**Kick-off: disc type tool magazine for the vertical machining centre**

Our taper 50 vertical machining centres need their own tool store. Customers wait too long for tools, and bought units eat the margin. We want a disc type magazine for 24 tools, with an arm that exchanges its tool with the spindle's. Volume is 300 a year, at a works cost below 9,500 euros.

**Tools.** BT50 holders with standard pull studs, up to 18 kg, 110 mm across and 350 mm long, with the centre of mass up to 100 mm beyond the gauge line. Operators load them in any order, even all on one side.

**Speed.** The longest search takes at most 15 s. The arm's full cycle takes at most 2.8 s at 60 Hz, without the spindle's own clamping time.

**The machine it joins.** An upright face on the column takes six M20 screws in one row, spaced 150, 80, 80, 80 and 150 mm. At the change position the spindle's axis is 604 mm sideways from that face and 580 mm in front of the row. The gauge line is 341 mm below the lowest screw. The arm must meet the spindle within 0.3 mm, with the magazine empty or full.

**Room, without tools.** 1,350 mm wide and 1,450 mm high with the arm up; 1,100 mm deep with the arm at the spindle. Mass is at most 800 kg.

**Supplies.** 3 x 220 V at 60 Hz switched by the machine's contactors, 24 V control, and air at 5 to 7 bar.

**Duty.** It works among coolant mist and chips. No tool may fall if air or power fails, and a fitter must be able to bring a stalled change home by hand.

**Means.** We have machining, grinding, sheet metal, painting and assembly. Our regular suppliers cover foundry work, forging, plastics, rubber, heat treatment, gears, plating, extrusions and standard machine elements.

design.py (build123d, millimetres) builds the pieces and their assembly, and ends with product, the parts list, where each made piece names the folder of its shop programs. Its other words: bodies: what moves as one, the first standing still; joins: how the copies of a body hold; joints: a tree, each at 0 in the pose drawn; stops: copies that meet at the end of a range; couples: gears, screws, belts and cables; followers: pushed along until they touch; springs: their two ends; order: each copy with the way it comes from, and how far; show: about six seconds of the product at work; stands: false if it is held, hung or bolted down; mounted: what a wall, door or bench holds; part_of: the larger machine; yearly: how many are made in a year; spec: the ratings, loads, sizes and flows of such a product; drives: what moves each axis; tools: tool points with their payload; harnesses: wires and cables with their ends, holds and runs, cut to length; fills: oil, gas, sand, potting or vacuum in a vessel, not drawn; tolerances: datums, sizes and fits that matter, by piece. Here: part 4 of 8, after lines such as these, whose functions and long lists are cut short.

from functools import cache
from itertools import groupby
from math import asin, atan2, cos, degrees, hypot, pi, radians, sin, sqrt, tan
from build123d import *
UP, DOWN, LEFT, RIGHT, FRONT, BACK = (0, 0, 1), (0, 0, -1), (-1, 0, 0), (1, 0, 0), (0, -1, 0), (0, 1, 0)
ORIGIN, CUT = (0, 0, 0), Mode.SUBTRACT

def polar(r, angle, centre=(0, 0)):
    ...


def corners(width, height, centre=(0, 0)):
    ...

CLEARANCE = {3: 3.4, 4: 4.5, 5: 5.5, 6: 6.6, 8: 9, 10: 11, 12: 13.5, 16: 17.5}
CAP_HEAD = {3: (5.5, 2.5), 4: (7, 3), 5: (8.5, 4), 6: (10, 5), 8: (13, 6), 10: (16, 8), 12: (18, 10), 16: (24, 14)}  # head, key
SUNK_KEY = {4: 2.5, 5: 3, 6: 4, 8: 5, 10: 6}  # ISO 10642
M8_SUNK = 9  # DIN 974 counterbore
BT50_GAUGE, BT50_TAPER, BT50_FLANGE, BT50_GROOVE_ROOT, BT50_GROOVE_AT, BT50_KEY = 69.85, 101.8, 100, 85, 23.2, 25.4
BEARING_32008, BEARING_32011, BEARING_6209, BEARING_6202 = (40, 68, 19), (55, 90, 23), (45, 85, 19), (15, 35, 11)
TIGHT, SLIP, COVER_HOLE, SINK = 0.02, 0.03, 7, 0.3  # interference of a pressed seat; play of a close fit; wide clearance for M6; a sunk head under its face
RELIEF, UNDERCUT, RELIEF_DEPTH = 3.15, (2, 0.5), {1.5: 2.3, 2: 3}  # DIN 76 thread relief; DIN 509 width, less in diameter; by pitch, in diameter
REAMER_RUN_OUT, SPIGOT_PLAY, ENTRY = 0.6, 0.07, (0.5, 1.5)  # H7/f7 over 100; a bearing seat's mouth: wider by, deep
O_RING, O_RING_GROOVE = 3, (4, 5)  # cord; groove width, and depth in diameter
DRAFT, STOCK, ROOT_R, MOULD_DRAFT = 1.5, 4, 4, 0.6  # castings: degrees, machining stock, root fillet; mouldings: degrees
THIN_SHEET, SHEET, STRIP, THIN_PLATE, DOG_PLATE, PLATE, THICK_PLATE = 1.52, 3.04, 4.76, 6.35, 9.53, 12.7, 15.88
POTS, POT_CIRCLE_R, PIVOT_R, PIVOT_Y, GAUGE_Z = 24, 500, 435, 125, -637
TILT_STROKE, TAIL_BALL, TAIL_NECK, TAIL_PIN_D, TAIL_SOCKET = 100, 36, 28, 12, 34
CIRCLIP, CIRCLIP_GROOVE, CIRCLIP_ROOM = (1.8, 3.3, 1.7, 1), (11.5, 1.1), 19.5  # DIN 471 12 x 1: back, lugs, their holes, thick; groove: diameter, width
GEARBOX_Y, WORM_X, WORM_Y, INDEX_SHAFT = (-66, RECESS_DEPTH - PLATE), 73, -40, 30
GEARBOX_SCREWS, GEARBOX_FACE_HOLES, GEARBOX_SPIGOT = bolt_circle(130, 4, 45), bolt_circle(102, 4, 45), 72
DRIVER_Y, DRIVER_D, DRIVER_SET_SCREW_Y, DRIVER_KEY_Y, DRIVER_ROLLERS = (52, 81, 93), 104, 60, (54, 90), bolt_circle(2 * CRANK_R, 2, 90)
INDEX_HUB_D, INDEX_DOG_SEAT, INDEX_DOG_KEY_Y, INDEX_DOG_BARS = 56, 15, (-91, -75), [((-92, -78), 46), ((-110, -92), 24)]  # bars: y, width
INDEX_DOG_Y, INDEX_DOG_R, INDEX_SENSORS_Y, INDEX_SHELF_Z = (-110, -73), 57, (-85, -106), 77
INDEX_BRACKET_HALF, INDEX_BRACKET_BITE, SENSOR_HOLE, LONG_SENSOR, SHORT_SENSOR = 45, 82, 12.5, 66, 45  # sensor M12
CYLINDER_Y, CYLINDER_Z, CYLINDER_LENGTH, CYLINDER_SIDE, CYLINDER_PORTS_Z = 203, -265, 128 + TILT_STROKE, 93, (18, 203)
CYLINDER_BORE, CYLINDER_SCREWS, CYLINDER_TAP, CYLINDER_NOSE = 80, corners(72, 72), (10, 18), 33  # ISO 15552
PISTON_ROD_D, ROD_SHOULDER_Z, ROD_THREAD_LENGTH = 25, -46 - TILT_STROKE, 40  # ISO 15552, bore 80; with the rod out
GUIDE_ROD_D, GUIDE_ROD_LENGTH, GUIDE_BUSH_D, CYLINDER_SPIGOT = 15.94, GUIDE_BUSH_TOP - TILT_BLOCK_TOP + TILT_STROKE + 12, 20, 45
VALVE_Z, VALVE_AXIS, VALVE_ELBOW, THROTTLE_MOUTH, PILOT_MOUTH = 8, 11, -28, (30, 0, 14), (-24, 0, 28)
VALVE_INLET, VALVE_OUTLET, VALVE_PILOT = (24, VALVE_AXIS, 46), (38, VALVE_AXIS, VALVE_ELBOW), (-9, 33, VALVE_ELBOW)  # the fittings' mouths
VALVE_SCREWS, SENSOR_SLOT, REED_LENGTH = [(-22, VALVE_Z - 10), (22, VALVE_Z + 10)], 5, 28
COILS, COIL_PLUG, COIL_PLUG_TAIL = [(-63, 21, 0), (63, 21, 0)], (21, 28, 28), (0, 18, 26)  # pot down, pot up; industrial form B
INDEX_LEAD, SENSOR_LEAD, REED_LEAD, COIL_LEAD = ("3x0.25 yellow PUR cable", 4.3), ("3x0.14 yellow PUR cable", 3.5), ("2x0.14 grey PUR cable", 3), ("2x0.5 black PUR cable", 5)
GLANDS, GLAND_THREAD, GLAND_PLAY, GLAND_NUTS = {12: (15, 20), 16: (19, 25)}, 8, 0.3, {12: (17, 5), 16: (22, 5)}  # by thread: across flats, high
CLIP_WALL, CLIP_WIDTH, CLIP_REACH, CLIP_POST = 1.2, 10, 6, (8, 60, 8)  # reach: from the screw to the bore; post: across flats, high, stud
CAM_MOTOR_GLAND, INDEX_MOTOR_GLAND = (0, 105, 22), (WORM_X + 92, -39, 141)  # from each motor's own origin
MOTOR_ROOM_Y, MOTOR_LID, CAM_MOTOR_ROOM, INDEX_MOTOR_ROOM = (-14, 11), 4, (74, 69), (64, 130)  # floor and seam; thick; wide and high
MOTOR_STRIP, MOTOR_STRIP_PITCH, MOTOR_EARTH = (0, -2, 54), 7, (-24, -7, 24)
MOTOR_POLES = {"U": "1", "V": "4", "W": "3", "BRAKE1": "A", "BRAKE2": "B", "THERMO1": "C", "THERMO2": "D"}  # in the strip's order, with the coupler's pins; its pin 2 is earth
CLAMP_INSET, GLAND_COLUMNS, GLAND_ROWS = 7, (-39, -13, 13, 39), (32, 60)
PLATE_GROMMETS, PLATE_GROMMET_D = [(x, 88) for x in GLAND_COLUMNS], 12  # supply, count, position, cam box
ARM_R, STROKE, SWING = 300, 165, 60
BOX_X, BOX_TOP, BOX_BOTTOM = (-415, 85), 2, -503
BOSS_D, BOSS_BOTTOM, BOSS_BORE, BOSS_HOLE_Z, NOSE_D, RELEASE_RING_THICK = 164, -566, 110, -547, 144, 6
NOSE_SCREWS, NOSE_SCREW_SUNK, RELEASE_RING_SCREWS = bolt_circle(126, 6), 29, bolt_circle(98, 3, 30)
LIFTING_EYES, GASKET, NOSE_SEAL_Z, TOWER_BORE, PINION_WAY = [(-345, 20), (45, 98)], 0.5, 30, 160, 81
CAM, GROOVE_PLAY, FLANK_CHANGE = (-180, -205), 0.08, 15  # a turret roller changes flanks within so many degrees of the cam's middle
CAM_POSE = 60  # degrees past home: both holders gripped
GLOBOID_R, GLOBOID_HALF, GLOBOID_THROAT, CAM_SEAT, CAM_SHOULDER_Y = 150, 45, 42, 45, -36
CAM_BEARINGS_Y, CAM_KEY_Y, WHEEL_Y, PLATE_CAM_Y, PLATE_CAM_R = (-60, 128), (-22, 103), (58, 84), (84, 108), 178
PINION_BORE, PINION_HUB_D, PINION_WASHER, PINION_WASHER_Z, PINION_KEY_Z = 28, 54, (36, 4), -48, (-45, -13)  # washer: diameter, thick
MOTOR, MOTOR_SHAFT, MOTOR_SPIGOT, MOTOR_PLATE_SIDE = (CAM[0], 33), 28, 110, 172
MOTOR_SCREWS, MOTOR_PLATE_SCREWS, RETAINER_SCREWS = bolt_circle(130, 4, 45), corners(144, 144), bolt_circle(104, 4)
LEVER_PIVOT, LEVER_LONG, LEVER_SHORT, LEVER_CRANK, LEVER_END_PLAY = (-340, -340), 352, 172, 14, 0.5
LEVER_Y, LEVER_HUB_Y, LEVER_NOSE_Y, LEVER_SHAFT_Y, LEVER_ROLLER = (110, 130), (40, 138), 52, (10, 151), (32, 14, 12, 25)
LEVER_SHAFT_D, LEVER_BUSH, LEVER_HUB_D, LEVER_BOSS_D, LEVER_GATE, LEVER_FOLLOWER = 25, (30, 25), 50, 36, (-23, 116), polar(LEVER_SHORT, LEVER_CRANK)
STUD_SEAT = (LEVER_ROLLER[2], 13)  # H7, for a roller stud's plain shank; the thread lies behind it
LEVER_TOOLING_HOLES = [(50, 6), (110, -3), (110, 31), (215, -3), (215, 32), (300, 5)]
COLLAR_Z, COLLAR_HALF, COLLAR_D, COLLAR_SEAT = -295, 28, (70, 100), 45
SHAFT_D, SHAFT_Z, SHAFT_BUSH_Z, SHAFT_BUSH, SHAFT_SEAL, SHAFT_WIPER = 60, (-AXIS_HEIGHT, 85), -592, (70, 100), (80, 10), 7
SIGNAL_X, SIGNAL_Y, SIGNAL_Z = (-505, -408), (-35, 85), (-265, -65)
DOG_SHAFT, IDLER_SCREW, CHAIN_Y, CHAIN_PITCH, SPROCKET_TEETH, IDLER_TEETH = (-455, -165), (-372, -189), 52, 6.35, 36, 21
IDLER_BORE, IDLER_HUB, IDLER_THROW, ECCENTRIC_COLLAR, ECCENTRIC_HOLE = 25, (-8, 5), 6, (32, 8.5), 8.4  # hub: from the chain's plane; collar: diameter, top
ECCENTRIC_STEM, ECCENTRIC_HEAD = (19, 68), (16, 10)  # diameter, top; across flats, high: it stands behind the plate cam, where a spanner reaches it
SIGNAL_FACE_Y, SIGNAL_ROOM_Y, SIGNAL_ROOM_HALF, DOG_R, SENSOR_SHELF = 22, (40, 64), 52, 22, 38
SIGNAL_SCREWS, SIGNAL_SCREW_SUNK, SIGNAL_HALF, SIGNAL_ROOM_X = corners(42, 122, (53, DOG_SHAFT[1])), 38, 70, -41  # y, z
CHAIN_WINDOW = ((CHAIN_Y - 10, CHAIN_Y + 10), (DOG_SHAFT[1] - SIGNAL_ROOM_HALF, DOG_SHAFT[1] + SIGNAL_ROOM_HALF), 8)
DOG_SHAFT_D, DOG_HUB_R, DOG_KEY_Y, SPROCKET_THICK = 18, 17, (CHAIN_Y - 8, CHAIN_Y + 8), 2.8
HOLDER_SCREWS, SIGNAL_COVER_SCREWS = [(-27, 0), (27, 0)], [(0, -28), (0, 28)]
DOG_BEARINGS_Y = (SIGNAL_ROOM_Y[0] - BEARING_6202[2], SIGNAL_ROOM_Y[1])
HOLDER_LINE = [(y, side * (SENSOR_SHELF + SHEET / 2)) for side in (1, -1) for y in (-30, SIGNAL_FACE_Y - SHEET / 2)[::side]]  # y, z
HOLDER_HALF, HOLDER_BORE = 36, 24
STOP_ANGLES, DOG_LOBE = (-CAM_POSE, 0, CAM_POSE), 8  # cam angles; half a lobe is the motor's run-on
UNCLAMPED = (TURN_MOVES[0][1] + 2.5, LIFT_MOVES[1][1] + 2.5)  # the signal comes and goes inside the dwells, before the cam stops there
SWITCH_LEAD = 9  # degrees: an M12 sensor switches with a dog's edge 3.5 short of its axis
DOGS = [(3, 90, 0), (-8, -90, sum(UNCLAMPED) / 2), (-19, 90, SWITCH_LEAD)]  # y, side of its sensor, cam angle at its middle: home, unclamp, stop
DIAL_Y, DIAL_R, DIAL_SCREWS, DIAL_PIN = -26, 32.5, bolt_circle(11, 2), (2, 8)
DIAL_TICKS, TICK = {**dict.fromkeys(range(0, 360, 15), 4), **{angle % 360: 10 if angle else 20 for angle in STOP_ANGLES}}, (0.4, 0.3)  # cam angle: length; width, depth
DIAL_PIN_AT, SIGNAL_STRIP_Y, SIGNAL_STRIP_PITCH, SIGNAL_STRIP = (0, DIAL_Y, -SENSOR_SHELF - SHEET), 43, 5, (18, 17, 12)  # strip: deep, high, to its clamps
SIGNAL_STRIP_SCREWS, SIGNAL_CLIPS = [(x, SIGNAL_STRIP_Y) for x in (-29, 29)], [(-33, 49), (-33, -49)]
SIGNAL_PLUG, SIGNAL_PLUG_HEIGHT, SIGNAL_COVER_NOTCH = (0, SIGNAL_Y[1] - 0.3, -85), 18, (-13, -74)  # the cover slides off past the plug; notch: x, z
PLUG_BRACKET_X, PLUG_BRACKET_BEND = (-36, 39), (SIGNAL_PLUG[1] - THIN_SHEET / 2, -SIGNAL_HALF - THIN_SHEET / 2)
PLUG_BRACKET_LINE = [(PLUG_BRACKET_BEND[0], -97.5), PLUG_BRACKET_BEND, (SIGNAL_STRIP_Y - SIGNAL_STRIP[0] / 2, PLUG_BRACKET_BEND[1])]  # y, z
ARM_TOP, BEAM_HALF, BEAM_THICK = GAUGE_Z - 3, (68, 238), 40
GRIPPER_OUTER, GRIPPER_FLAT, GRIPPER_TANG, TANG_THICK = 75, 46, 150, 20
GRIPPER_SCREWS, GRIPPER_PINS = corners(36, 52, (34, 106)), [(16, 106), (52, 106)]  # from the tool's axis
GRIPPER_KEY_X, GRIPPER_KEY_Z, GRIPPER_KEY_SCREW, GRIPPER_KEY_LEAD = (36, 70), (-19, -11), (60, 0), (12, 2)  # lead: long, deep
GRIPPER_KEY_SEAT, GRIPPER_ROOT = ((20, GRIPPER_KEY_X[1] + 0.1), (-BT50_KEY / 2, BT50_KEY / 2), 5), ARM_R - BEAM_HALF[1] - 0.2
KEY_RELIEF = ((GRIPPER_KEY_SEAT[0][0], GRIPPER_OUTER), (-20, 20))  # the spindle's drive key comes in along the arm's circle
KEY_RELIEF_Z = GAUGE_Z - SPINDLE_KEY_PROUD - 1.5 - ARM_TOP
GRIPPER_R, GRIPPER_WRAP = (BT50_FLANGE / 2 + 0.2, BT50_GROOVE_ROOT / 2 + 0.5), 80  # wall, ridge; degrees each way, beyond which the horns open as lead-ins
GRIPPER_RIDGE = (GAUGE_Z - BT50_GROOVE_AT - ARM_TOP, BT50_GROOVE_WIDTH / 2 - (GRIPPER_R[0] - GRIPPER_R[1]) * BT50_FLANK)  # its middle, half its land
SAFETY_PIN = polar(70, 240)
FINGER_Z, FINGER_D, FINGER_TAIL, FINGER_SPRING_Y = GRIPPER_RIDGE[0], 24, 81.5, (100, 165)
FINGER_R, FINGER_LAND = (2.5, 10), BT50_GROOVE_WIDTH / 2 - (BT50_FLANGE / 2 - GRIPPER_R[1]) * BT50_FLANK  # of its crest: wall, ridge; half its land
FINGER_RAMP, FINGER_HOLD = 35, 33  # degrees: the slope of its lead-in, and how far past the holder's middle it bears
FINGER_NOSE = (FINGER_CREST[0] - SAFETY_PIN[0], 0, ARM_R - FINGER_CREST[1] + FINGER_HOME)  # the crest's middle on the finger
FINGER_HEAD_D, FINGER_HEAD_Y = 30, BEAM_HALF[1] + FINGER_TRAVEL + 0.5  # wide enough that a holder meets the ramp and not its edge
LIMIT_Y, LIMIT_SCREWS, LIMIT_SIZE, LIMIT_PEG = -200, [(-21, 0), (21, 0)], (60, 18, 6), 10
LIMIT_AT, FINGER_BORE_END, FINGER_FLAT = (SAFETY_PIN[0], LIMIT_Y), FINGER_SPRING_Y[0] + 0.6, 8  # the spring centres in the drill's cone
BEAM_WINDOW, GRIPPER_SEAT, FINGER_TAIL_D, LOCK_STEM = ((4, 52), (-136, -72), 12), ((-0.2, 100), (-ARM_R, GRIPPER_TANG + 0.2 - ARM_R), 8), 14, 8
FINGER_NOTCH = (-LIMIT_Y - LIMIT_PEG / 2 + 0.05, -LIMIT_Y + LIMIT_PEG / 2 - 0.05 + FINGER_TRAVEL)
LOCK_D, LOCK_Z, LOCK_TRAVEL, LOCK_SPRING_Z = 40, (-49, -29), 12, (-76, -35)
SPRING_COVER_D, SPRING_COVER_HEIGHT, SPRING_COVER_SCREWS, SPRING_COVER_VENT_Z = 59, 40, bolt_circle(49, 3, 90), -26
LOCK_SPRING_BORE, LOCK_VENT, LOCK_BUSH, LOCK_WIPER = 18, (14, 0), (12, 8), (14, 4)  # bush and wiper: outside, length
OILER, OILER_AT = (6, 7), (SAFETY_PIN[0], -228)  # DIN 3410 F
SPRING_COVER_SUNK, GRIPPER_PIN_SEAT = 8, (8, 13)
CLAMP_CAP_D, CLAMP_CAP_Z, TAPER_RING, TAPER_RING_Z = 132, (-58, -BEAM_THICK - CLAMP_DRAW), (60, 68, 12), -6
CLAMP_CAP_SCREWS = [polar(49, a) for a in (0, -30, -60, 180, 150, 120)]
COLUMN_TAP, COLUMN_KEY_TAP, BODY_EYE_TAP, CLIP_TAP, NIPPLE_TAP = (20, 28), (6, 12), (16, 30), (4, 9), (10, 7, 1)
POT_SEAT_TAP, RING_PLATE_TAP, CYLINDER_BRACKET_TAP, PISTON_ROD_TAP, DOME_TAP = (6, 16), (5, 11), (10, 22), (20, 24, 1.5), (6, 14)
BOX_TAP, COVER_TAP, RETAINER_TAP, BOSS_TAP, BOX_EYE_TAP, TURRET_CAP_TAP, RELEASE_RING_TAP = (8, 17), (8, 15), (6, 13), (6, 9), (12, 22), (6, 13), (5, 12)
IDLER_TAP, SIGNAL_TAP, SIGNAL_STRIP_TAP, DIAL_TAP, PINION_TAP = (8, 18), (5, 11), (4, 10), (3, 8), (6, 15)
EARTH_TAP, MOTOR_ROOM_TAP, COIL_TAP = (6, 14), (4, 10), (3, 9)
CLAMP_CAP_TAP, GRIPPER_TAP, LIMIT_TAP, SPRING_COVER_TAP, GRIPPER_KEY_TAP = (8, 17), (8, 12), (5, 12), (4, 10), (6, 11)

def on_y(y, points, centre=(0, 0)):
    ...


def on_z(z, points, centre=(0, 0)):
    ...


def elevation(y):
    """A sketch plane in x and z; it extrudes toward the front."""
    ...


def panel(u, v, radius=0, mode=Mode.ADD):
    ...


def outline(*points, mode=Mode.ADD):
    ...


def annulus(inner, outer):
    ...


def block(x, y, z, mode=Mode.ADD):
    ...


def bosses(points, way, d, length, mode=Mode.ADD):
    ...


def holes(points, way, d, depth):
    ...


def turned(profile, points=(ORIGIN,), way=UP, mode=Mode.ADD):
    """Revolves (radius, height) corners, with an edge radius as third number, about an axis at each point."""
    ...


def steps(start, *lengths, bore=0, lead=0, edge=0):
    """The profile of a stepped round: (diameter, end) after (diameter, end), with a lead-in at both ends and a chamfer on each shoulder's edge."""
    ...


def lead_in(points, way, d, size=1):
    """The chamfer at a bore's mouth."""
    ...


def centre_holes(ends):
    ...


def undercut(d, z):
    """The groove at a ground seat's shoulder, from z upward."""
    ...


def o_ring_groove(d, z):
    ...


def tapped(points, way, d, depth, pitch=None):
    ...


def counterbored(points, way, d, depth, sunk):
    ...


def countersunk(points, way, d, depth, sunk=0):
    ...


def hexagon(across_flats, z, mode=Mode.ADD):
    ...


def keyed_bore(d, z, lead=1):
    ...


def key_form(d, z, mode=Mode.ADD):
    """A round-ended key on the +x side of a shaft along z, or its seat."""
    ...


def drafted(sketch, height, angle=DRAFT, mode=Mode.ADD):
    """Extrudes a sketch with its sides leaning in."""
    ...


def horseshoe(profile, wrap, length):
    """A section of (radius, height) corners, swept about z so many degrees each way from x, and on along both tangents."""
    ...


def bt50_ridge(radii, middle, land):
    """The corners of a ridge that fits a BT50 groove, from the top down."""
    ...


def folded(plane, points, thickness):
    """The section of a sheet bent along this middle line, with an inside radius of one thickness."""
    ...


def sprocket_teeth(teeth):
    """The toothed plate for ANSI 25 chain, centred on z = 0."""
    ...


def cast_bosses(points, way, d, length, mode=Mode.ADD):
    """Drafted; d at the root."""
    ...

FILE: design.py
@cache
def make_lift_collar():
    groove, (root, rim) = (LEVER_ROLLER[0] + GROOVE_PLAY) / 2, COLLAR_D
    with BuildPart() as collar:
        turned(steps(-COLLAR_HALF, (rim, -groove), (root, groove), (rim, COLLAR_HALF), bore=COLLAR_SEAT, lead=2))
        lead_in([(0, 0, -COLLAR_HALF), (0, 0, COLLAR_HALF)], [UP, DOWN], COLLAR_SEAT)
    return collar.part


@cache
def make_shaft_housing():
    bottom, top = GAUGE_Z + RELEASE_RING_THICK - BOSS_BOTTOM, COLLAR_Z - COLLAR_HALF - STROKE - 0.5 - BOSS_BOTTOM  # its top stops the collar
    with BuildPart() as housing:
        turned(steps(bottom, (NOSE_D, 0), (BOSS_BORE - SPIGOT_PLAY, top), lead=0.5, edge=0.5))
        o_ring_groove(BOSS_BORE, NOSE_SEAL_Z)
        turned(steps(bottom, (SHAFT_SEAL[0], bottom + SHAFT_WIPER + SHAFT_SEAL[1]), (SHAFT_D + 2, SHAFT_BUSH_Z - BOSS_BOTTOM), (SHAFT_BUSH[0], top)), mode=CUT)
        lead_in([(0, 0, bottom)], UP, SHAFT_SEAL[0])
        lead_in([(0, 0, top)], DOWN, SHAFT_BUSH[0])
        counterbored(on_z(bottom, NOSE_SCREWS), UP, 8, -bottom, NOSE_SCREW_SUNK)
        tapped(on_z(bottom, RELEASE_RING_SCREWS), UP, *RELEASE_RING_TAP)
    return housing.part


@cache
def make_release_ring():  # the hard face that presses the safety pins in
    with BuildPart() as ring:
        turned(steps(0, (NOSE_D, RELEASE_RING_THICK), bore=64))
        countersunk(on_z(0, RELEASE_RING_SCREWS), UP, 5, RELEASE_RING_THICK)
    return ring.part


@cache
def lever_casting():  # long arm along x; it parts at the web's back
    (face, parting), (x, z), nose, stock = LEVER_Y, LEVER_FOLLOWER, (LEVER_LONG, 0), 3
    with BuildPart() as lever:
        with BuildSketch(elevation(parting), mode=Mode.PRIVATE) as web:
            outline((0, -15), (LEVER_LONG, -15), (LEVER_LONG, 15), (x, z + 15), (0, 22))
        drafted(web.sketch, parting - face - 2)
        for place, d, front, back in (((0, 0), LEVER_HUB_D, LEVER_HUB_Y[0], LEVER_HUB_Y[1] + stock), (LEVER_FOLLOWER, LEVER_BOSS_D, face, parting + 6),
                                      (nose, LEVER_BOSS_D, LEVER_NOSE_Y, parting + 3)):
            cast_bosses(on_y(parting, [place]), FRONT, d, parting - front + stock)
            cast_bosses(on_y(parting, [place]), BACK, d, back - parting)
    return lever.part


@cache
def make_lift_lever():  # each roller's stud has a fitted seat, and M12 x 1.5 behind it
    (front, back), seats = LEVER_HUB_Y, [*on_y(LEVER_Y[0], [LEVER_FOLLOWER]), (LEVER_LONG, LEVER_NOSE_Y, 0)]
    with BuildPart() as lever:
        add(lever_casting())
        holes([*seats, (0, front, 0), (0, back, 0)], [FRONT] * 3 + [BACK], LEVER_HUB_D + 2, STOCK)
        block((-LEVER_HUB_D, LEVER_GATE[0]), (LEVER_GATE[1], back), (-LEVER_HUB_D, LEVER_HUB_D), CUT)  # where the gate was
        holes([(0, front, 0)], BACK, LEVER_BUSH[0], back - front)
        lead_in([(0, front, 0), (0, back, 0)], [BACK, FRONT], LEVER_BUSH[0])
        holes(seats, BACK, *STUD_SEAT)
        follower, nose = ((x, y + STUD_SEAT[1], z) for x, y, z in seats)
        holes([follower], BACK, LEVER_ROLLER[2], back - front)
        tapped([nose], BACK, LEVER_ROLLER[2], LEVER_ROLLER[3] + 3 - STUD_SEAT[1], 1.5)
        holes(on_y(front, LEVER_TOOLING_HOLES), BACK, CLEARANCE[6], back - front)
    return lever.part


@cache
def make_lever_shaft():
    with BuildPart() as shaft:
        turned(steps(0, (LEVER_SHAFT_D + TIGHT, LEVER_HUB_Y[0] - 1 - LEVER_SHAFT_Y[0]), (LEVER_SHAFT_D - 0.04, LEVER_SHAFT_Y[1] - LEVER_SHAFT_Y[0]), lead=1))
        centre_holes((0, LEVER_SHAFT_Y[1] - LEVER_SHAFT_Y[0]))
    return shaft.part


# ---- Signal unit, about the dog shaft

@cache
def make_signal_housing():
    x, seat = (SIGNAL_X[0] + 4 - DOG_SHAFT[0], BOX_X[0] - GASKET - DOG_SHAFT[0]), SIGNAL_ROOM_Y[1] + BEARING_6202[2]
    with BuildPart() as housing:
        block(x, (SIGNAL_FACE_Y, SIGNAL_Y[1]), (-SIGNAL_HALF, SIGNAL_HALF))
        with BuildSketch(Plane.YZ.offset(x[1])):
            panel(SIGNAL_ROOM_Y, (-SIGNAL_ROOM_HALF, SIGNAL_ROOM_HALF), 10)
        extrude(amount=SIGNAL_ROOM_X - x[1], mode=CUT)
        turned(steps(SIGNAL_FACE_Y, (BEARING_6202[1], seat), (BEARING_6202[1] - 6, seat + 2)), way=BACK, mode=CUT)
        lead_in([(0, SIGNAL_FACE_Y, 0)], BACK, BEARING_6202[1])
        counterbored([(x[0], y, z - DOG_SHAFT[1]) for y, z in SIGNAL_SCREWS], RIGHT, 6, x[1] - x[0], SIGNAL_SCREW_SUNK)
        tapped(on_y(SIGNAL_FACE_Y, HOLDER_SCREWS), BACK, *SIGNAL_TAP)
        tapped(on_y(SIGNAL_Y[1], SIGNAL_COVER_SCREWS), FRONT, *SIGNAL_TAP)
        tapped(on_z(-SIGNAL_HALF, SIGNAL_STRIP_SCREWS), UP, *SIGNAL_STRIP_TAP)
        tapped(on_y(SIGNAL_FACE_Y, SIGNAL_CLIPS), BACK, *CLIP_TAP)
    return housing.part


@cache
def make_signal_gasket():
    with BuildPart() as gasket:
        with BuildSketch(Plane.YZ):
            panel((SIGNAL_FACE_Y, SIGNAL_Y[1]), (DOG_SHAFT[1] - SIGNAL_HALF, DOG_SHAFT[1] + SIGNAL_HALF), 3)
            panel(*CHAIN_WINDOW, CUT)
            with Locations(*SIGNAL_SCREWS):
                Circle(CLEARANCE[6] / 2, mode=CUT)
        extrude(amount=GASKET)
    return gasket.part


@cache
def make_dog_shaft():
    journal, ends = BEARING_6202[0], (DIAL_Y, DOG_BEARINGS_Y[1] + BEARING_6202[2])
    with BuildPart() as shaft:
        turned(steps(ends[0], (DOG_SHAFT_D - SLIP, DOG_BEARINGS_Y[0]), (journal + TIGHT / 2, SIGNAL_ROOM_Y[0]), (journal, ends[1]), lead=1))
        centre_holes(ends)
        undercut(journal, DOG_BEARINGS_Y[0])
        key_form(journal, DOG_KEY_Y, CUT)
        tapped(on_z(DIAL_Y, DIAL_SCREWS), UP, *DIAL_TAP)
    return shaft.part


def dial_angle(cam_angle):
    """Where the tick lies that stands at the index pin at this cam angle."""
    return 90 + CAM_POSE - cam_angle


@cache
def make_position_dial():  # read while the motor is cranked by hand; the longest tick is home
    width, depth = TICK
    with BuildPart() as dial:
        bosses([ORIGIN], DOWN, 2 * DIAL_R, THIN_SHEET)
        holes(on_z(0, DIAL_SCREWS), DOWN, CLEARANCE[3], THIN_SHEET)
        with BuildSketch(Plane.XY.offset(-THIN_SHEET)):
            for cam_angle, length in DIAL_TICKS.items():
                with Locations(Rot(Z=dial_angle(cam_angle))):
                    panel((DIAL_R - length, DIAL_R), (-width / 2, width / 2))
        extrude(amount=depth, mode=CUT)
    return dial.part


@cache
def make_idler_eccentric():  # about its screw; turned by the hexagon on its stem, it tightens the chain
    (foot, shoulder), (stem, top), (across_flats, head) = IDLER_HUB, ECCENTRIC_STEM, ECCENTRIC_HEAD
    with BuildPart() as eccentric:
        turned(steps(foot, (IDLER_BORE - 2 * SLIP, shoulder), ECCENTRIC_COLLAR), [(IDLER_THROW, 0, 0)])
        turned(steps(ECCENTRIC_COLLAR[1], (stem, top - head)))
        hexagon(across_flats, (top - head, top))
        holes([(0, 0, foot)], UP, ECCENTRIC_HOLE, top - foot)
    return eccentric.part


@cache
def make_dog_sprocket():
    z = [y - CHAIN_Y for y in SIGNAL_ROOM_Y]
    with BuildPart() as sprocket:
        turned(steps(z[0], (26, z[1]), lead=2))
        sprocket_teeth(SPROCKET_TEETH)
        keyed_bore(BEARING_6202[0], z, 0.5)
    return sprocket.part


@cache
def make_cam_sprocket():  # its hub is the bevel wheel's spacer
    z = (GLOBOID_HALF - CHAIN_Y, WHEEL_Y[0] - CHAIN_Y)
    with BuildPart() as sprocket:
        turned(steps(z[0], (60, z[1])))
        sprocket_teeth(SPROCKET_TEETH)
        keyed_bore(CAM_SEAT, z)
    return sprocket.part


def dog_plate(lobes):
    """A hub with a set screw, that stands out to its sensor over these outlines."""
    with BuildPart() as dog:
        with BuildSketch():
            for points in lobes:
                outline(*points)
            Circle(DOG_R, mode=Mode.INTERSECT)
            annulus(DOG_SHAFT_D / 2, DOG_HUB_R)
        extrude(amount=DOG_PLATE / 2, both=True)
        holes([ORIGIN], LEFT, 5, DOG_HUB_R)
    return dog.part


def dog_lobe(angle):
    return [polar(side * DOG_LOBE / 2, angle + 90, polar(r, angle)) for side in (1, -1) for r in (0, 2 * DOG_R)[::side]]


@cache
def make_signal_dog():  # arm home
    return dog_plate([dog_lobe(0)])


@cache
def make_unclamp_dog():  # the spindle lets go once both holders are gripped, and clamps when the new one is in
    half = (UNCLAMPED[1] - UNCLAMPED[0]) / 2 - SWITCH_LEAD
    return dog_plate([[(0, 0), *[polar(2 * DOG_R, share * half) for share in (-1, -0.5, 0, 0.5, 1)]]])


@cache
def make_stop_dog():  # brakes the motor in each dwell: to unclamp, to clamp, and at home
    return dog_plate([dog_lobe(angle) for angle in STOP_ANGLES])


@cache
def make_sensor_holder():
    with BuildPart() as holder:
        extrude(folded(Plane.YZ, HOLDER_LINE, SHEET), HOLDER_HALF, both=True)
        holes([(0, SIGNAL_FACE_Y, 0)], FRONT, HOLDER_BORE, SHEET)
        holes(on_y(SIGNAL_FACE_Y, HOLDER_SCREWS), FRONT, CLEARANCE[5], SHEET)
        for y, side, _ in DOGS:
            holes([(0, y, 0)], UP if side > 0 else DOWN, SENSOR_HOLE, 50)
        holes([DIAL_PIN_AT], UP, DIAL_PIN[0], SHEET)
    return holder.part


@cache
def make_signal_cover():
    t = THIN_SHEET
    side, front, back = SIGNAL_X[0] + t / 2 - DOG_SHAFT[0], SIGNAL_Y[0] + t / 2, SIGNAL_Y[1] + t / 2
    wall, half = BOX_X[0] - 0.5 - DOG_SHAFT[0], (SIGNAL_Z[1] - SIGNAL_Z[0]) / 2
    with BuildPart() as cover:
        extrude(folded(Plane.XY, [(SIGNAL_X[1] - DOG_SHAFT[0], front), (side, front), (side, back), (wall, back)], t), half - 2 * t - 0.3, both=True)
        ends = folded(elevation(back - 1.5 * t - 0.3), [(wall, half - t / 2), (side, half - t / 2), (side, t / 2 - half), (wall, t / 2 - half)], t)
        extrude(ends, back - front - 3 * t - 0.6, dir=FRONT)
        block((SIGNAL_COVER_NOTCH[0], wall), (SIGNAL_Y[1], SIGNAL_Y[1] + t), (-half, SIGNAL_COVER_NOTCH[1]), CUT)
        holes(on_y(SIGNAL_Y[1], SIGNAL_COVER_SCREWS), BACK, CLEARANCE[5], t)
    return cover.part


@cache
def make_plug_bracket():  # carries the signal plug, and closes the cover's notch
    with BuildPart() as angle:
        extrude(folded(Plane.YZ.offset(PLUG_BRACKET_X[0]), PLUG_BRACKET_LINE, THIN_SHEET), PLUG_BRACKET_X[1] - PLUG_BRACKET_X[0], dir=RIGHT)
        holes(on_z(-SIGNAL_HALF, SIGNAL_STRIP_SCREWS), DOWN, CLEARANCE[4], THIN_SHEET)
        holes([SIGNAL_PLUG], FRONT, 16 + GLAND_PLAY, THIN_SHEET)
    return angle.part


# ---- Arm

def both_ends(points):
    return [(end * x, end * y, *rest) for end in (1, -1) for x, y, *rest in points]


@cache
def make_arm_beam():
    (length, width, thick), bore, tail = LIMIT_SIZE, FINGER_D / 2, FINGER_TAIL_D / 2 + 0.25
    with BuildPart() as beam:
        block((-BEAM_HALF[0], BEAM_HALF[0]), (-BEAM_HALF[1], BEAM_HALF[1]), (-BEAM_THICK, 0))
        turned(steps(-BEAM_THICK, (TAPER_RING[1], TAPER_RING_Z), (SHAFT_D, 0)), mode=CUT)
        lead_in([ORIGIN], DOWN, SHAFT_D)
        lead_in([(0, 0, -BEAM_THICK)], UP, TAPER_RING[1])
        tapped(on_z(-BEAM_THICK, CLAMP_CAP_SCREWS), UP, *CLAMP_CAP_TAP)
        # Each end: window, gripper seat, limit plate seat, finger bore, safety pin bore, oiler
        for pocket, depth in ((BEAM_WINDOW, BEAM_THICK), (GRIPPER_SEAT, TANG_THICK)):
            with BuildSketch():
                with PolarLocations(0, 2):
                    panel(*pocket)
            extrude(amount=-depth, mode=CUT)
        tapped(both_ends(on_z(-TANG_THICK, GRIPPER_SCREWS, (0, -ARM_R))), DOWN, *GRIPPER_TAP)
        holes(both_ends(on_z(-TANG_THICK, GRIPPER_PINS, (0, -ARM_R))), DOWN, *GRIPPER_PIN_SEAT)
        with BuildSketch():
            with Locations(*both_ends([LIMIT_AT])):
                SlotOverall(length + 0.2, width + 0.2)
        extrude(amount=-thick, mode=CUT)
        holes(both_ends(on_z(0, [LIMIT_AT])), DOWN, LIMIT_PEG, -FINGER_Z)
        tapped(both_ends(on_z(-thick, LIMIT_SCREWS, LIMIT_AT)), DOWN, *LIMIT_TAP)
        turned([(0, -SAFETY_PIN[1] - 0.6 * tail), (tail, -SAFETY_PIN[1]), (tail, FINGER_BORE_END - 0.6 * (bore - tail)), (bore, FINGER_BORE_END), (bore, BEAM_HALF[1]), (0, BEAM_HALF[1])],
               both_ends([(SAFETY_PIN[0], 0, FINGER_Z)]), [FRONT, BACK], CUT)
        turned(steps(-BEAM_THICK, (LOCK_D, LOCK_Z[1] + LOCK_TRAVEL), (LOCK_BUSH[0], -LOCK_WIPER[1]), (LOCK_WIPER[0], 0)), both_ends(on_z(0, [SAFETY_PIN])), mode=CUT)
        holes(both_ends(on_z(0, [OILER_AT])), DOWN, OILER[0], -FINGER_Z)
        tapped(both_ends(on_z(-BEAM_THICK, SPRING_COVER_SCREWS, SAFETY_PIN)), UP, *SPRING_COVER_TAP)
    return beam.part


@cache
def make_gripper():  # about the tool's axis; takes a BT50 flange and its 60 degree groove
    wall = GRIPPER_R[0]
    room = horseshoe([(0, 0), (wall, 0), *bt50_ridge(GRIPPER_R, *GRIPPER_RIDGE), (wall, -BEAM_THICK), (0, -BEAM_THICK)], GRIPPER_WRAP, wall)
    with BuildPart() as gripper:
        with BuildSketch() as plan:
            outline((0, -GRIPPER_OUTER), (GRIPPER_FLAT, -GRIPPER_OUTER), (GRIPPER_OUTER, -GRIPPER_FLAT), (GRIPPER_OUTER, 40), (BEAM_HALF[0], GRIPPER_ROOT),
                    (BEAM_HALF[0], GRIPPER_TANG), (0, GRIPPER_TANG))
            fillet(plan.vertices().sort_by(Axis.Y)[-3:], 10)
        extrude(amount=-BEAM_THICK)
        block((0, GRIPPER_OUTER), (GRIPPER_ROOT, GRIPPER_TANG), (-BEAM_THICK, -TANG_THICK), CUT)
        add(room, mode=CUT)
        block(*KEY_RELIEF, (KEY_RELIEF_Z, 0), CUT)
        with BuildSketch():
            panel(*GRIPPER_KEY_SEAT)
        extrude(amount=GRIPPER_KEY_Z[0], mode=CUT)
        tapped(on_z(GRIPPER_KEY_Z[0], [GRIPPER_KEY_SCREW]), DOWN, *GRIPPER_KEY_TAP)
        counterbored(on_z(0, GRIPPER_SCREWS), DOWN, 8, TANG_THICK, M8_SUNK)
        holes(on_z(0, GRIPPER_PINS), DOWN, 8, TANG_THICK)
    return gripper.part


@cache
def make_gripper_key():  # enters a BT50 drive slot along the arm's circle, so its inner side has a lead
    (tip, heel), half, (lead, eased) = (x - GRIPPER_KEY_SCREW[0] for x in GRIPPER_KEY_X), BT50_KEY / 2 - 0.02, GRIPPER_KEY_LEAD
    with BuildPart() as key:
        with BuildSketch() as plan:
            outline((tip, -half), (heel, -half), (heel, half), (tip + lead, half), (tip, half - eased))
            fillet(plan.vertices().group_by(Axis.X)[-1], GRIPPER_KEY_SEAT[2])
            fillet(plan.vertices().group_by(Axis.X)[0], 3)
        extrude(amount=GRIPPER_KEY_Z[0] - GRIPPER_KEY_Z[1])
        countersunk([ORIGIN], DOWN, 6, 10)
    return key.part


@cache
def make_finger():  # its nose is a ridge that bears on both flanks of a BT50 groove, with a ramp to each side of its crest
    r, tail, head, wall = FINGER_D / 2 - 0.025, FINGER_TAIL_D / 2, FINGER_HEAD_D / 2, FINGER_R[0]
    tip = FINGER_NOSE[2] + FINGER_R[1] + 1
    waste = horseshoe([(FINGER_D, FINGER_D), (wall, FINGER_D), *bt50_ridge(FINGER_R, 0, FINGER_LAND), (wall, -FINGER_D), (FINGER_D, -FINGER_D)], FINGER_RAMP, FINGER_HEAD_D)
    with BuildPart() as finger:
        turned([(0, FINGER_TAIL), (tail - 0.5, FINGER_TAIL), (tail, FINGER_TAIL + 0.5), (tail, FINGER_SPRING_Y[1], 1), (r, FINGER_SPRING_Y[1]),
                (r, FINGER_HEAD_Y), (head, FINGER_HEAD_Y), (head, tip), (0, tip)])
        undercut(FINGER_D, FINGER_HEAD_Y - UNDERCUT[0])
        with Locations(Plane(FINGER_NOSE, x_dir=UP, z_dir=BACK)):
            add(waste, mode=CUT)
        block((-r, r), (FINGER_FLAT, r), FINGER_NOTCH, CUT)
    return finger.part


@cache
def make_limit_plate():
    length, width, thick = LIMIT_SIZE
    with BuildPart() as plate:
        with BuildSketch():
            SlotOverall(length, width)
        extrude(amount=-thick)
        bosses([ORIGIN], DOWN, LIMIT_PEG - 0.1, -FINGER_Z - FINGER_FLAT - 0.2)
        countersunk(on_z(0, LIMIT_SCREWS), DOWN, 5, thick)
    return plate.part


@cache
def make_safety_pin():  # its head rises behind the finger's tail
    with BuildPart() as pin:
        turned(steps(LOCK_Z[0], (LOCK_D - 0.1, LOCK_Z[1]), (LOCK_STEM - 0.05, GAUGE_Z - ARM_TOP), lead=1))
        holes([(0, 0, LOCK_Z[0])], UP, LOCK_SPRING_BORE, LOCK_SPRING_Z[1] - LOCK_Z[0])
        holes([(*LOCK_VENT, LOCK_Z[0])], UP, 3, LOCK_Z[1] - LOCK_Z[0])
    return pin.part


@cache
def make_spring_cover():
    with BuildPart() as cover:
        turned(steps(-SPRING_COVER_HEIGHT, (SPRING_COVER_D, 0), lead=0.5))
        turned(steps(LOCK_SPRING_Z[0] + BEAM_THICK, (LOCK_SPRING_BORE, LOCK_Z[0] - 1 + BEAM_THICK), (LOCK_D + 0.5, 0)), mode=CUT)
        counterbored(on_z(-SPRING_COVER_HEIGHT, SPRING_COVER_SCREWS), UP, 4, SPRING_COVER_HEIGHT, SPRING_COVER_SUNK)
        holes([(0, 0, SPRING_COVER_VENT_Z)], BACK, 4, SPRING_COVER_D)
    return cover.part


@cache
def make_clamp_cap():
    with BuildPart() as cap:
        with BuildSketch(Plane.XY.offset(CLAMP_CAP_Z[0])):
            Circle(CLAMP_CAP_D / 2)
            Rectangle(2 * CLAMP_CAP_D, 80, rotation=-30, mode=Mode.INTERSECT)
        extrude(amount=CLAMP_CAP_Z[1] - CLAMP_CAP_Z[0])
        turned(steps(CLAMP_CAP_Z[1], (TAPER_RING[1] - 0.1, TAPER_RING_Z - 2 * TAPER_RING[2])))
        holes([ORIGIN], DOWN, SHAFT_D + 0.5, -CLAMP_CAP_Z[0])
        counterbored(on_z(CLAMP_CAP_Z[0], CLAMP_CAP_SCREWS), UP, 8, CLAMP_CAP_Z[1] - CLAMP_CAP_Z[0], M8_SUNK)
    return cap.part


# ---- Bought parts

@cache
def cap_screw(d, length):
    head, key = CAP_HEAD[d]
    with BuildPart() as screw:
        turned(steps(-length, (d, 0), (head, d), lead=0.5))
        hexagon(key, (0.45 * d, d), CUT)
    return screw.part

@cache
def countersunk_screw(d, length):
    with BuildPart() as screw:
        turned([(0, 0), (1.12 * d, 0), (d / 2, -0.62 * d), (d / 2, -length), (0, -length)])
        hexagon(SUNK_KEY[d], (-0.4 * d, 0), CUT)
    return screw.part


@cache
def button_screw(d, length):
    r, height = (d + 4.5) / 2, 0.55 * d
    with BuildPart() as screw:
        turned([(0, -length), (d / 2, -length), (d / 2, 0), (r, 0), (r, height, 0.8 * height), (0, height)])
        hexagon(d - 2, (1, height), CUT)
    return screw.part


@cache
def hexagon_bolt(d, length, across_flats, head):
    with BuildPart() as bolt:
        turned(steps(-length, (d, head), lead=0.6))
        hexagon(across_flats, (0, head))
    return bolt.part


@cache
def set_screw(d, length):
    with BuildPart() as screw:
        turned(steps(-length, (d, 0)))
        hexagon(d / 2, (-0.35 * length, 0), CUT)
    return screw.part


@cache
def nut(d, across_flats, height):
    with BuildPart() as hex_nut:
        hexagon(across_flats, (0, height))
        holes([ORIGIN], UP, d, height)
    return hex_nut.part


@cache
def sleeve(bore, outside, length):
    """A washer, bush, seal, pin or coil spring."""
    with BuildPart() as ring:
        turned(steps(0, (outside, length), bore=bore))
    return ring.part


@cache
def circlip():
    (back, lug, hole, thick), r = CIRCLIP, CIRCLIP_GROOVE[0] / 2
    with BuildPart() as clip:
        with BuildSketch():
            Circle(r + lug)
            panel((0, r + lug), (-lug - 0.5, lug + 0.5), mode=Mode.INTERSECT)
            with Locations((-0.4, 0)):
                Circle(r + back - 0.4)
            Circle(r, mode=CUT)
            panel((0, r + lug), (-0.5, 0.5), mode=CUT)
            with Locations(*[polar(r + lug / 2, side * 17) for side in (1, -1)]):
                Circle(hole / 2, mode=CUT)
        extrude(amount=thick)
    return clip.part


def dowel(d, length):
    return sleeve(0, d + (0.012 if d > 3 else 0.006), length)  # m6


@cache
def ball(d):
    with BuildPart() as sphere:
        Sphere(d / 2)
    return sphere.part


@cache
def o_ring(seat):
    with BuildPart() as ring:
        Torus((seat - O_RING_GROOVE[1] + O_RING) / 2, O_RING / 2)
    return ring.part


@cache
def locknut(d, outside, height):
    with BuildPart() as ring:
        turned(steps(0, (outside - 9, 2), (outside, height), bore=d))
        with PolarLocations(outside / 2, 4):
            Box(5, 6, 3 * height, mode=CUT)
    return ring.part


@cache
def parallel_key(d, z):
    with BuildPart() as key:
        key_form(d, z)
    return key.part


@cache
def taper_bearing(sizes, cup):
    """The cone's broad face is on z = 0."""
    bore, outside, width = sizes
    wide, narrow = bore / 2 + 0.4 * (outside - bore), bore / 2 + 0.25 * (outside - bore)
    with BuildPart() as ring:
        if cup:
            turned([(wide + 0.05, 4), (outside / 2, 4), (outside / 2, width), (narrow + 0.05, width), (narrow + 0.05, width - 1)])
        else:
            turned([(bore / 2, 0), (wide, 0), (wide, 4), (narrow, width - 1), (bore / 2, width - 1)])
    return ring.part


def ball_bearing(sizes, outer):
    bore, outside, width = sizes
    between = bore + 0.32 * (outside - bore)
    return sleeve(between + 0.1, outside, width) if outer else sleeve(bore, between, width)


@cache
def stud_roller(sizes):
    d, width, stud, length = sizes
    with BuildPart() as roller:
        turned(steps(-length, (stud, 0), (round(0.7 * d), 0.6), (d, width + 0.6), lead=0.5))
        hexagon(round(0.4 * stud), (width - 4, width + 0.6), CUT)
    return roller.part


@cache
def screw_plug(d, length, head, height):
    with BuildPart() as plug:
        turned(steps(-length, (d, 0), (head, height), lead=0.5))
        hexagon(10, (-2, height), CUT)
    return plug.part


@cache
def fitting(d, length, across_flats, height, bore):
    with BuildPart() as union:
        turned(steps(-length, (d, 0), (across_flats - 2, height), lead=0.5))
        hexagon(across_flats, (0, 7))
        holes([(0, 0, -length)], UP, bore, length + height)
    return union.part


def gland(d, cable):
    return fitting(d, GLAND_THREAD, *GLANDS[d], cable[1])


@cache
def grommet(held):
    with BuildPart() as ring:
        turned(steps(-2, (PLATE_GROMMET_D + 5, 0), (PLATE_GROMMET_D, THICK_PLATE), (PLATE_GROMMET_D + 3, THICK_PLATE + 2), bore=held[1]))
    return ring.part


def seam(d, z, at=ORIGIN):
    """The line where two parts of a motor's case meet."""
    turned(steps(z - 0.5, (d + 1, z + 0.5), bore=d - 2), [at], mode=CUT)


CAM_ROOM, INDEX_ROOM = (Pos(mouth) * Pos(0, 0, GLAND_THREAD) * Rot(Z=angle) for mouth, angle in ((CAM_MOTOR_GLAND, 0), (INDEX_MOTOR_GLAND, -90)))
CAM_MOTOR_BOX, INDEX_MOTOR_BOX = ((-40, 40), (60, 120), (22, 102)), ((WORM_X + 50, WORM_X + 130), (-74, -4), (141, 287))


def in_row(count, pitch):
    return [pitch * (k - (count - 1) / 2) for k in range(count)]


def motor_lid_screws(room, y=MOTOR_ROOM_Y[1]):
    width, height = room
    return on_y(y, corners(width - 8, height - 8, (0, height / 2)))


def motor_hollow(room, y):  # between the posts of the lid's screws
    width, height = room
    with BuildPart(mode=Mode.PRIVATE) as hollow:
        block((-width / 2, width / 2), y, (0, height))
        holes(motor_lid_screws(room, y[0]), BACK, 13, y[1] - y[0])
    return hollow.part


def motor_room(room):  # round the terminal strip and the earth screw's boss
    (floor, _), (_, y, z), half = MOTOR_ROOM_Y, MOTOR_STRIP, len(MOTOR_POLES) * MOTOR_STRIP_PITCH / 2
    with BuildPart(mode=Mode.PRIVATE) as space:
        add(motor_hollow(room, MOTOR_ROOM_Y))
        block((-half, half), (floor, y + CLAMP_INSET), (z, z + 12), CUT)
        bosses([(x, y + CLAMP_INSET, z + 6) for x in in_row(len(MOTOR_POLES), MOTOR_STRIP_PITCH)], FRONT, 4, 3)
        holes([MOTOR_EARTH], FRONT, 10, MOTOR_EARTH[1] - floor)
        bosses([MOTOR_EARTH, *motor_lid_screws(room)], FRONT, *MOTOR_ROOM_TAP)
        bosses([ORIGIN], DOWN, 16, GLAND_THREAD)
    return space.part


@cache
def make_cam_motor():
    x, y, z = CAM_MOTOR_BOX
    with BuildPart() as motor:
        turned([*steps(-3.5, (MOTOR_SPIGOT - 0.02, 0), (162, 12), (154, 201))[:-1], (86.5, 201), (86.5, 333, 22), (0, 333)])
        seam(173, 310)
        turned(steps(330, (132, 339)))
        hexagon(13, (339, 350))
        block(x, (y[0], y[1] - MOTOR_LID), z)  # terminal box
        add(CAM_ROOM * motor_room(CAM_MOTOR_ROOM), mode=CUT)
        holes([(0, 0, -3.5)], UP, MOTOR_SHAFT + 0.1, 43.6)
        holes([(0, 0, 19.9)], UP, 40.2, 20.2)
        tapped(on_z(0, MOTOR_SCREWS), UP, 8, 16)
    return motor.part


@cache
def make_cam_motor_lid():
    x, _, (low, high) = CAM_MOTOR_BOX
    face = MOTOR_ROOM_Y[1] + MOTOR_LID
    with BuildPart() as lid:
        block(x, (MOTOR_ROOM_Y[1], face), (-GLAND_THREAD, high - low - GLAND_THREAD))
        countersunk(motor_lid_screws(CAM_MOTOR_ROOM, face), FRONT, 4, MOTOR_LID)
    return lid.part


@cache
def make_cam_motor_shaft():
    with BuildPart() as shaft:
        turned(steps(-60, (MOTOR_SHAFT - SLIP, 20), (40, 40), lead=1))
        key_form(MOTOR_SHAFT, (-56, -14))
    return shaft.part


@cache
def make_index_motor():
    front, back = GEARBOX_Y
    worm = [(WORM_X, WORM_Y, 0)]
    with BuildPart() as motor:
        turned([(0, front - 3), (40, front - 3), (40, front), (68, front, 9), (68, back - 12), (80, back - 12), (80, back),
                (GEARBOX_SPIGOT / 2 - 0.02, back), (GEARBOX_SPIGOT / 2 - 0.02, DRIVER_Y[0] - 2), (0, DRIVER_Y[0] - 2)], way=BACK)
        turned([(0, -62), (30, -62, 6), (30, 62), (46, 76), (46, 90), (53, 100), (65, 112), (65, 136), (75, 147), (75, 280), (67, 280), (67, 307), (65, 307), (65, 342, 16), (0, 342)], worm)
        for z in (124, 325):
            seam(130, z, *worm)
        x, y, z = INDEX_MOTOR_BOX
        with BuildSketch(elevation(y[1])):
            panel(x, z, 10)
            panel((INDEX_MOTOR_GLAND[0] + MOTOR_ROOM_Y[1], x[1]), z, mode=CUT)
        extrude(amount=y[1] - y[0])
        add(INDEX_ROOM * motor_room(INDEX_MOTOR_ROOM), mode=CUT)
        turned(steps(front - 3, (INDEX_SHAFT + 0.1, WORM_Y - 10.1), (44.2, WORM_Y + 10.1), (35.1, DRIVER_Y[0])), way=BACK, mode=CUT)
        holes(on_y(back, GEARBOX_SCREWS), FRONT, 8, 15)
        holes(on_y(front, GEARBOX_FACE_HOLES), BACK, 6, 14)
    return motor.part


@cache
def make_index_motor_lid():
    (x, y, z), foot = INDEX_MOTOR_BOX, MOTOR_ROOM_Y[1]
    face = x[1] - INDEX_MOTOR_GLAND[0]
    with BuildPart() as lid:
        with BuildSketch(Plane.YZ) as side:
            panel((foot, face), (-GLAND_THREAD, z[1] - z[0] - GLAND_THREAD))
            fillet(side.vertices().group_by(Axis.X)[-1], 10)
        extrude(amount=(y[1] - y[0]) / 2, both=True)
        add(motor_hollow(INDEX_MOTOR_ROOM, (foot, face - MOTOR_LID)), mode=CUT)
        holes(motor_lid_screws(INDEX_MOTOR_ROOM, foot + MOTOR_LID), BACK, 9.5, face)
        countersunk(motor_lid_screws(INDEX_MOTOR_ROOM, foot + MOTOR_LID), FRONT, 4, MOTOR_LID)
    return lid.part


@cache
def make_index_motor_shaft():
    front, back = INDEX_DOG_Y
    with BuildPart() as shaft:
        turned(steps(front + 0.5, (INDEX_DOG_SEAT, back), (INDEX_SHAFT, WORM_Y - 10), (44, WORM_Y + 10), (35, DRIVER_Y[0]), (INDEX_SHAFT, DRIVER_Y[2] - 1), lead=0.5))
        key_form(INDEX_SHAFT, DRIVER_KEY_Y, CUT)
        key_form(INDEX_DOG_SEAT, INDEX_DOG_KEY_Y, CUT)
        holes([(0, 0, front)], UP, 8, 17)
    return shaft.part


@cache
def make_cylinder():
    half = CYLINDER_SIDE / 2
    with BuildPart() as barrel:
        with BuildSketch():
            RectangleRounded(CYLINDER_SIDE, CYLINDER_SIDE, 8)
        extrude(amount=CYLINDER_LENGTH)
        bosses([ORIGIN], DOWN, CYLINDER_SPIGOT - 0.1, CYLINDER_NOSE)
        turned(steps(-CYLINDER_NOSE, (PISTON_ROD_D + 0.1, 40), (CYLINDER_BORE, 80 + TILT_STROKE)), mode=CUT)
        holes(on_z(0, CYLINDER_SCREWS), UP, *CYLINDER_TAP)
        for z, end in zip(CYLINDER_PORTS_Z, (UP, DOWN)):
            holes([(0, half, z)], FRONT, 16.66, 14)
            holes([(0, half - 12, z)], end, 6, 24)
        with Locations(*[(side * (half - SENSOR_SLOT / 2), 0, CYLINDER_LENGTH / 2) for side in (1, -1)]):
            Box(SENSOR_SLOT, SENSOR_SLOT, CYLINDER_LENGTH - 60, mode=CUT)
    return barrel.part


@cache
def make_piston_rod():  # out
    with BuildPart() as rod:
        turned(steps(ROD_SHOULDER_Z - ROD_THREAD_LENGTH, (PISTON_ROD_TAP[0], ROD_SHOULDER_Z), (PISTON_ROD_D, 40), (CYLINDER_BORE - 0.1, 80), lead=1))
    return rod.part


@cache
def make_throttle(piloted=False):
    top = 24 + 10 * piloted
    with BuildPart() as elbow:
        turned(steps(-9, (16.66, 0), (20, top), (8, top + 12)))
        hexagon(19, (top, top + 5))
        bosses([THROTTLE_MOUTH], LEFT, 15, THROTTLE_MOUTH[0])
        holes([(0, 0, -9)], UP, 8, 27)
        turned(steps(0, (8, 16), (6, THROTTLE_MOUTH[0])), [THROTTLE_MOUTH], LEFT, CUT)
        if piloted:
            turned(steps(0, (9, 16), bore=4), [PILOT_MOUTH], RIGHT)
    return elbow.part


@cache
def make_pinion_washer():
    with BuildPart() as washer:
        bosses([ORIGIN], DOWN, *PINION_WASHER)
        countersunk([ORIGIN], DOWN, PINION_TAP[0], PINION_WASHER[1])
    return washer.part


@cache
def make_straight_nipple():
    with BuildPart() as nipple:
        turned([(0, -5.5), (5, -5.5), (5, 4), (2.4, 6), (2.4, 7.5), (3.25, 8.5), (3.25, 10.5), (2, 12.5), (0, 12.5)])
        hexagon(11, (0, 4))
        holes([(0, 0, -5.5)], UP, 2, 18)
    return nipple.part


@cache
def make_grease_nipple():
    with BuildPart() as nipple:
        turned(steps(-5.5, (10, 0)))
        block((-5.5, 5.5), (-5.5, 5.5), (0, 13))
        turned([(0, 0), (2.4, 0), (2.4, 9), (3.25, 10), (3.25, 12), (2, 14), (0, 14)], [(0, 0, 8.5)], RIGHT)
        holes([(0, 0, 8.5)] * 2, [RIGHT, DOWN], 2, 14)
    return nipple.part


@cache
def make_oiler():
    d, length = OILER
    with BuildPart() as oiler:
        turned(steps(-length, (d + 2 * TIGHT, 0)))
        holes([ORIGIN], DOWN, d / 2, 1)
    return oiler.part


@cache
def make_reed_switch():  # about the slot's middle
    half = SENSOR_SLOT / 2
    with BuildPart() as switch:
        block((-half, half + 1), (-half, half), (-REED_LENGTH / 2, REED_LENGTH / 2))
    return switch.part


@cache
def make_slot_clip():
    with BuildPart() as clip:
        Box(SENSOR_SLOT, SENSOR_SLOT, CLIP_WIDTH)
        Cylinder(REED_LEAD[1] / 2, CLIP_WIDTH, mode=CUT)
    return clip.part


def coil_blades(points, mode=Mode.ADD):
    """Industrial form B: two blades 11 apart, and the earth blade across them."""
    with Locations(*points):
        for side in (1, -1):
            block(sorted((side * 5.1, side * 5.9)), (0, 8), (-9, -3), mode)
        block((-3, 3), (0, 8), (6.6, 7.4), mode)


@cache
def make_valve():
    (reach, y, inlet), outlet, (pilot, pilot_y, _) = VALVE_INLET, VALVE_OUTLET[0], VALVE_PILOT
    with BuildPart() as valve:
        block((-30, 30), (0, 22), (-17.5, 17.5))
        for side in (1, -1):
            block(sorted((side * 30, side * 78)), (1, COILS[0][1]), (-14, 14))
            bosses([(side * 19, y, 17.5)], UP, 12, 18)
            # Elbows lead the tubes sideways over the cylinder
            bosses([(side * 9, y, 0)], DOWN, 13, -VALVE_ELBOW)
            block(sorted((side * 1, side * 17)), (3, 19), (VALVE_ELBOW - 8, VALVE_ELBOW + 8))
            bosses([(side * 17, y, VALVE_ELBOW)], (side, 0, 0), 15, outlet - 17)
            turned(steps(5, (7, outlet - 16), (8, outlet)), [(0, y, VALVE_ELBOW)], (side, 0, 0), CUT)
        coil_blades(COILS)
        holes(COILS, FRONT, *COIL_TAP)
        # The inlet's elbow keeps its tube clear of the cables
        bosses([(0, y, 0)], UP, 15, inlet)
        block((-8, 8), (3, 19), (inlet - 8, inlet + 8))
        bosses([(0, y, inlet)], RIGHT, 15, reach)
        turned(steps(-4, (7, reach - 16), (8, reach)), [(0, y, inlet)], RIGHT, CUT)
        bosses([VALVE_PILOT], FRONT, 9, pilot_y - 19)
        holes([VALVE_PILOT], FRONT, 4, pilot_y - y)
        holes([(0, y, -2)], UP, 6, inlet + 2)
        holes([(4, y, 0)], LEFT, 6, 25)
        holes([(pilot, y, 2)], DOWN, 6, 2 - VALVE_ELBOW)
        holes(on_y(0, VALVE_SCREWS, (0, -VALVE_Z)), BACK, CLEARANCE[4], 22)
    return valve.part


@cache
def make_coil_plug():
    width, height, length = COIL_PLUG
    with BuildPart() as plug:
        with BuildSketch(elevation(height)):
            RectangleRounded(width, length, 2)
        extrude(amount=height)
        turned([(0, 0), (4, 0), (6, COIL_PLUG_TAIL[2] - length / 2), (0, COIL_PLUG_TAIL[2] - length / 2)], [COIL_PLUG_TAIL], DOWN)
        coil_blades([ORIGIN], CUT)
        holes([ORIGIN], BACK, CLEARANCE[3], height)
    return plug.part
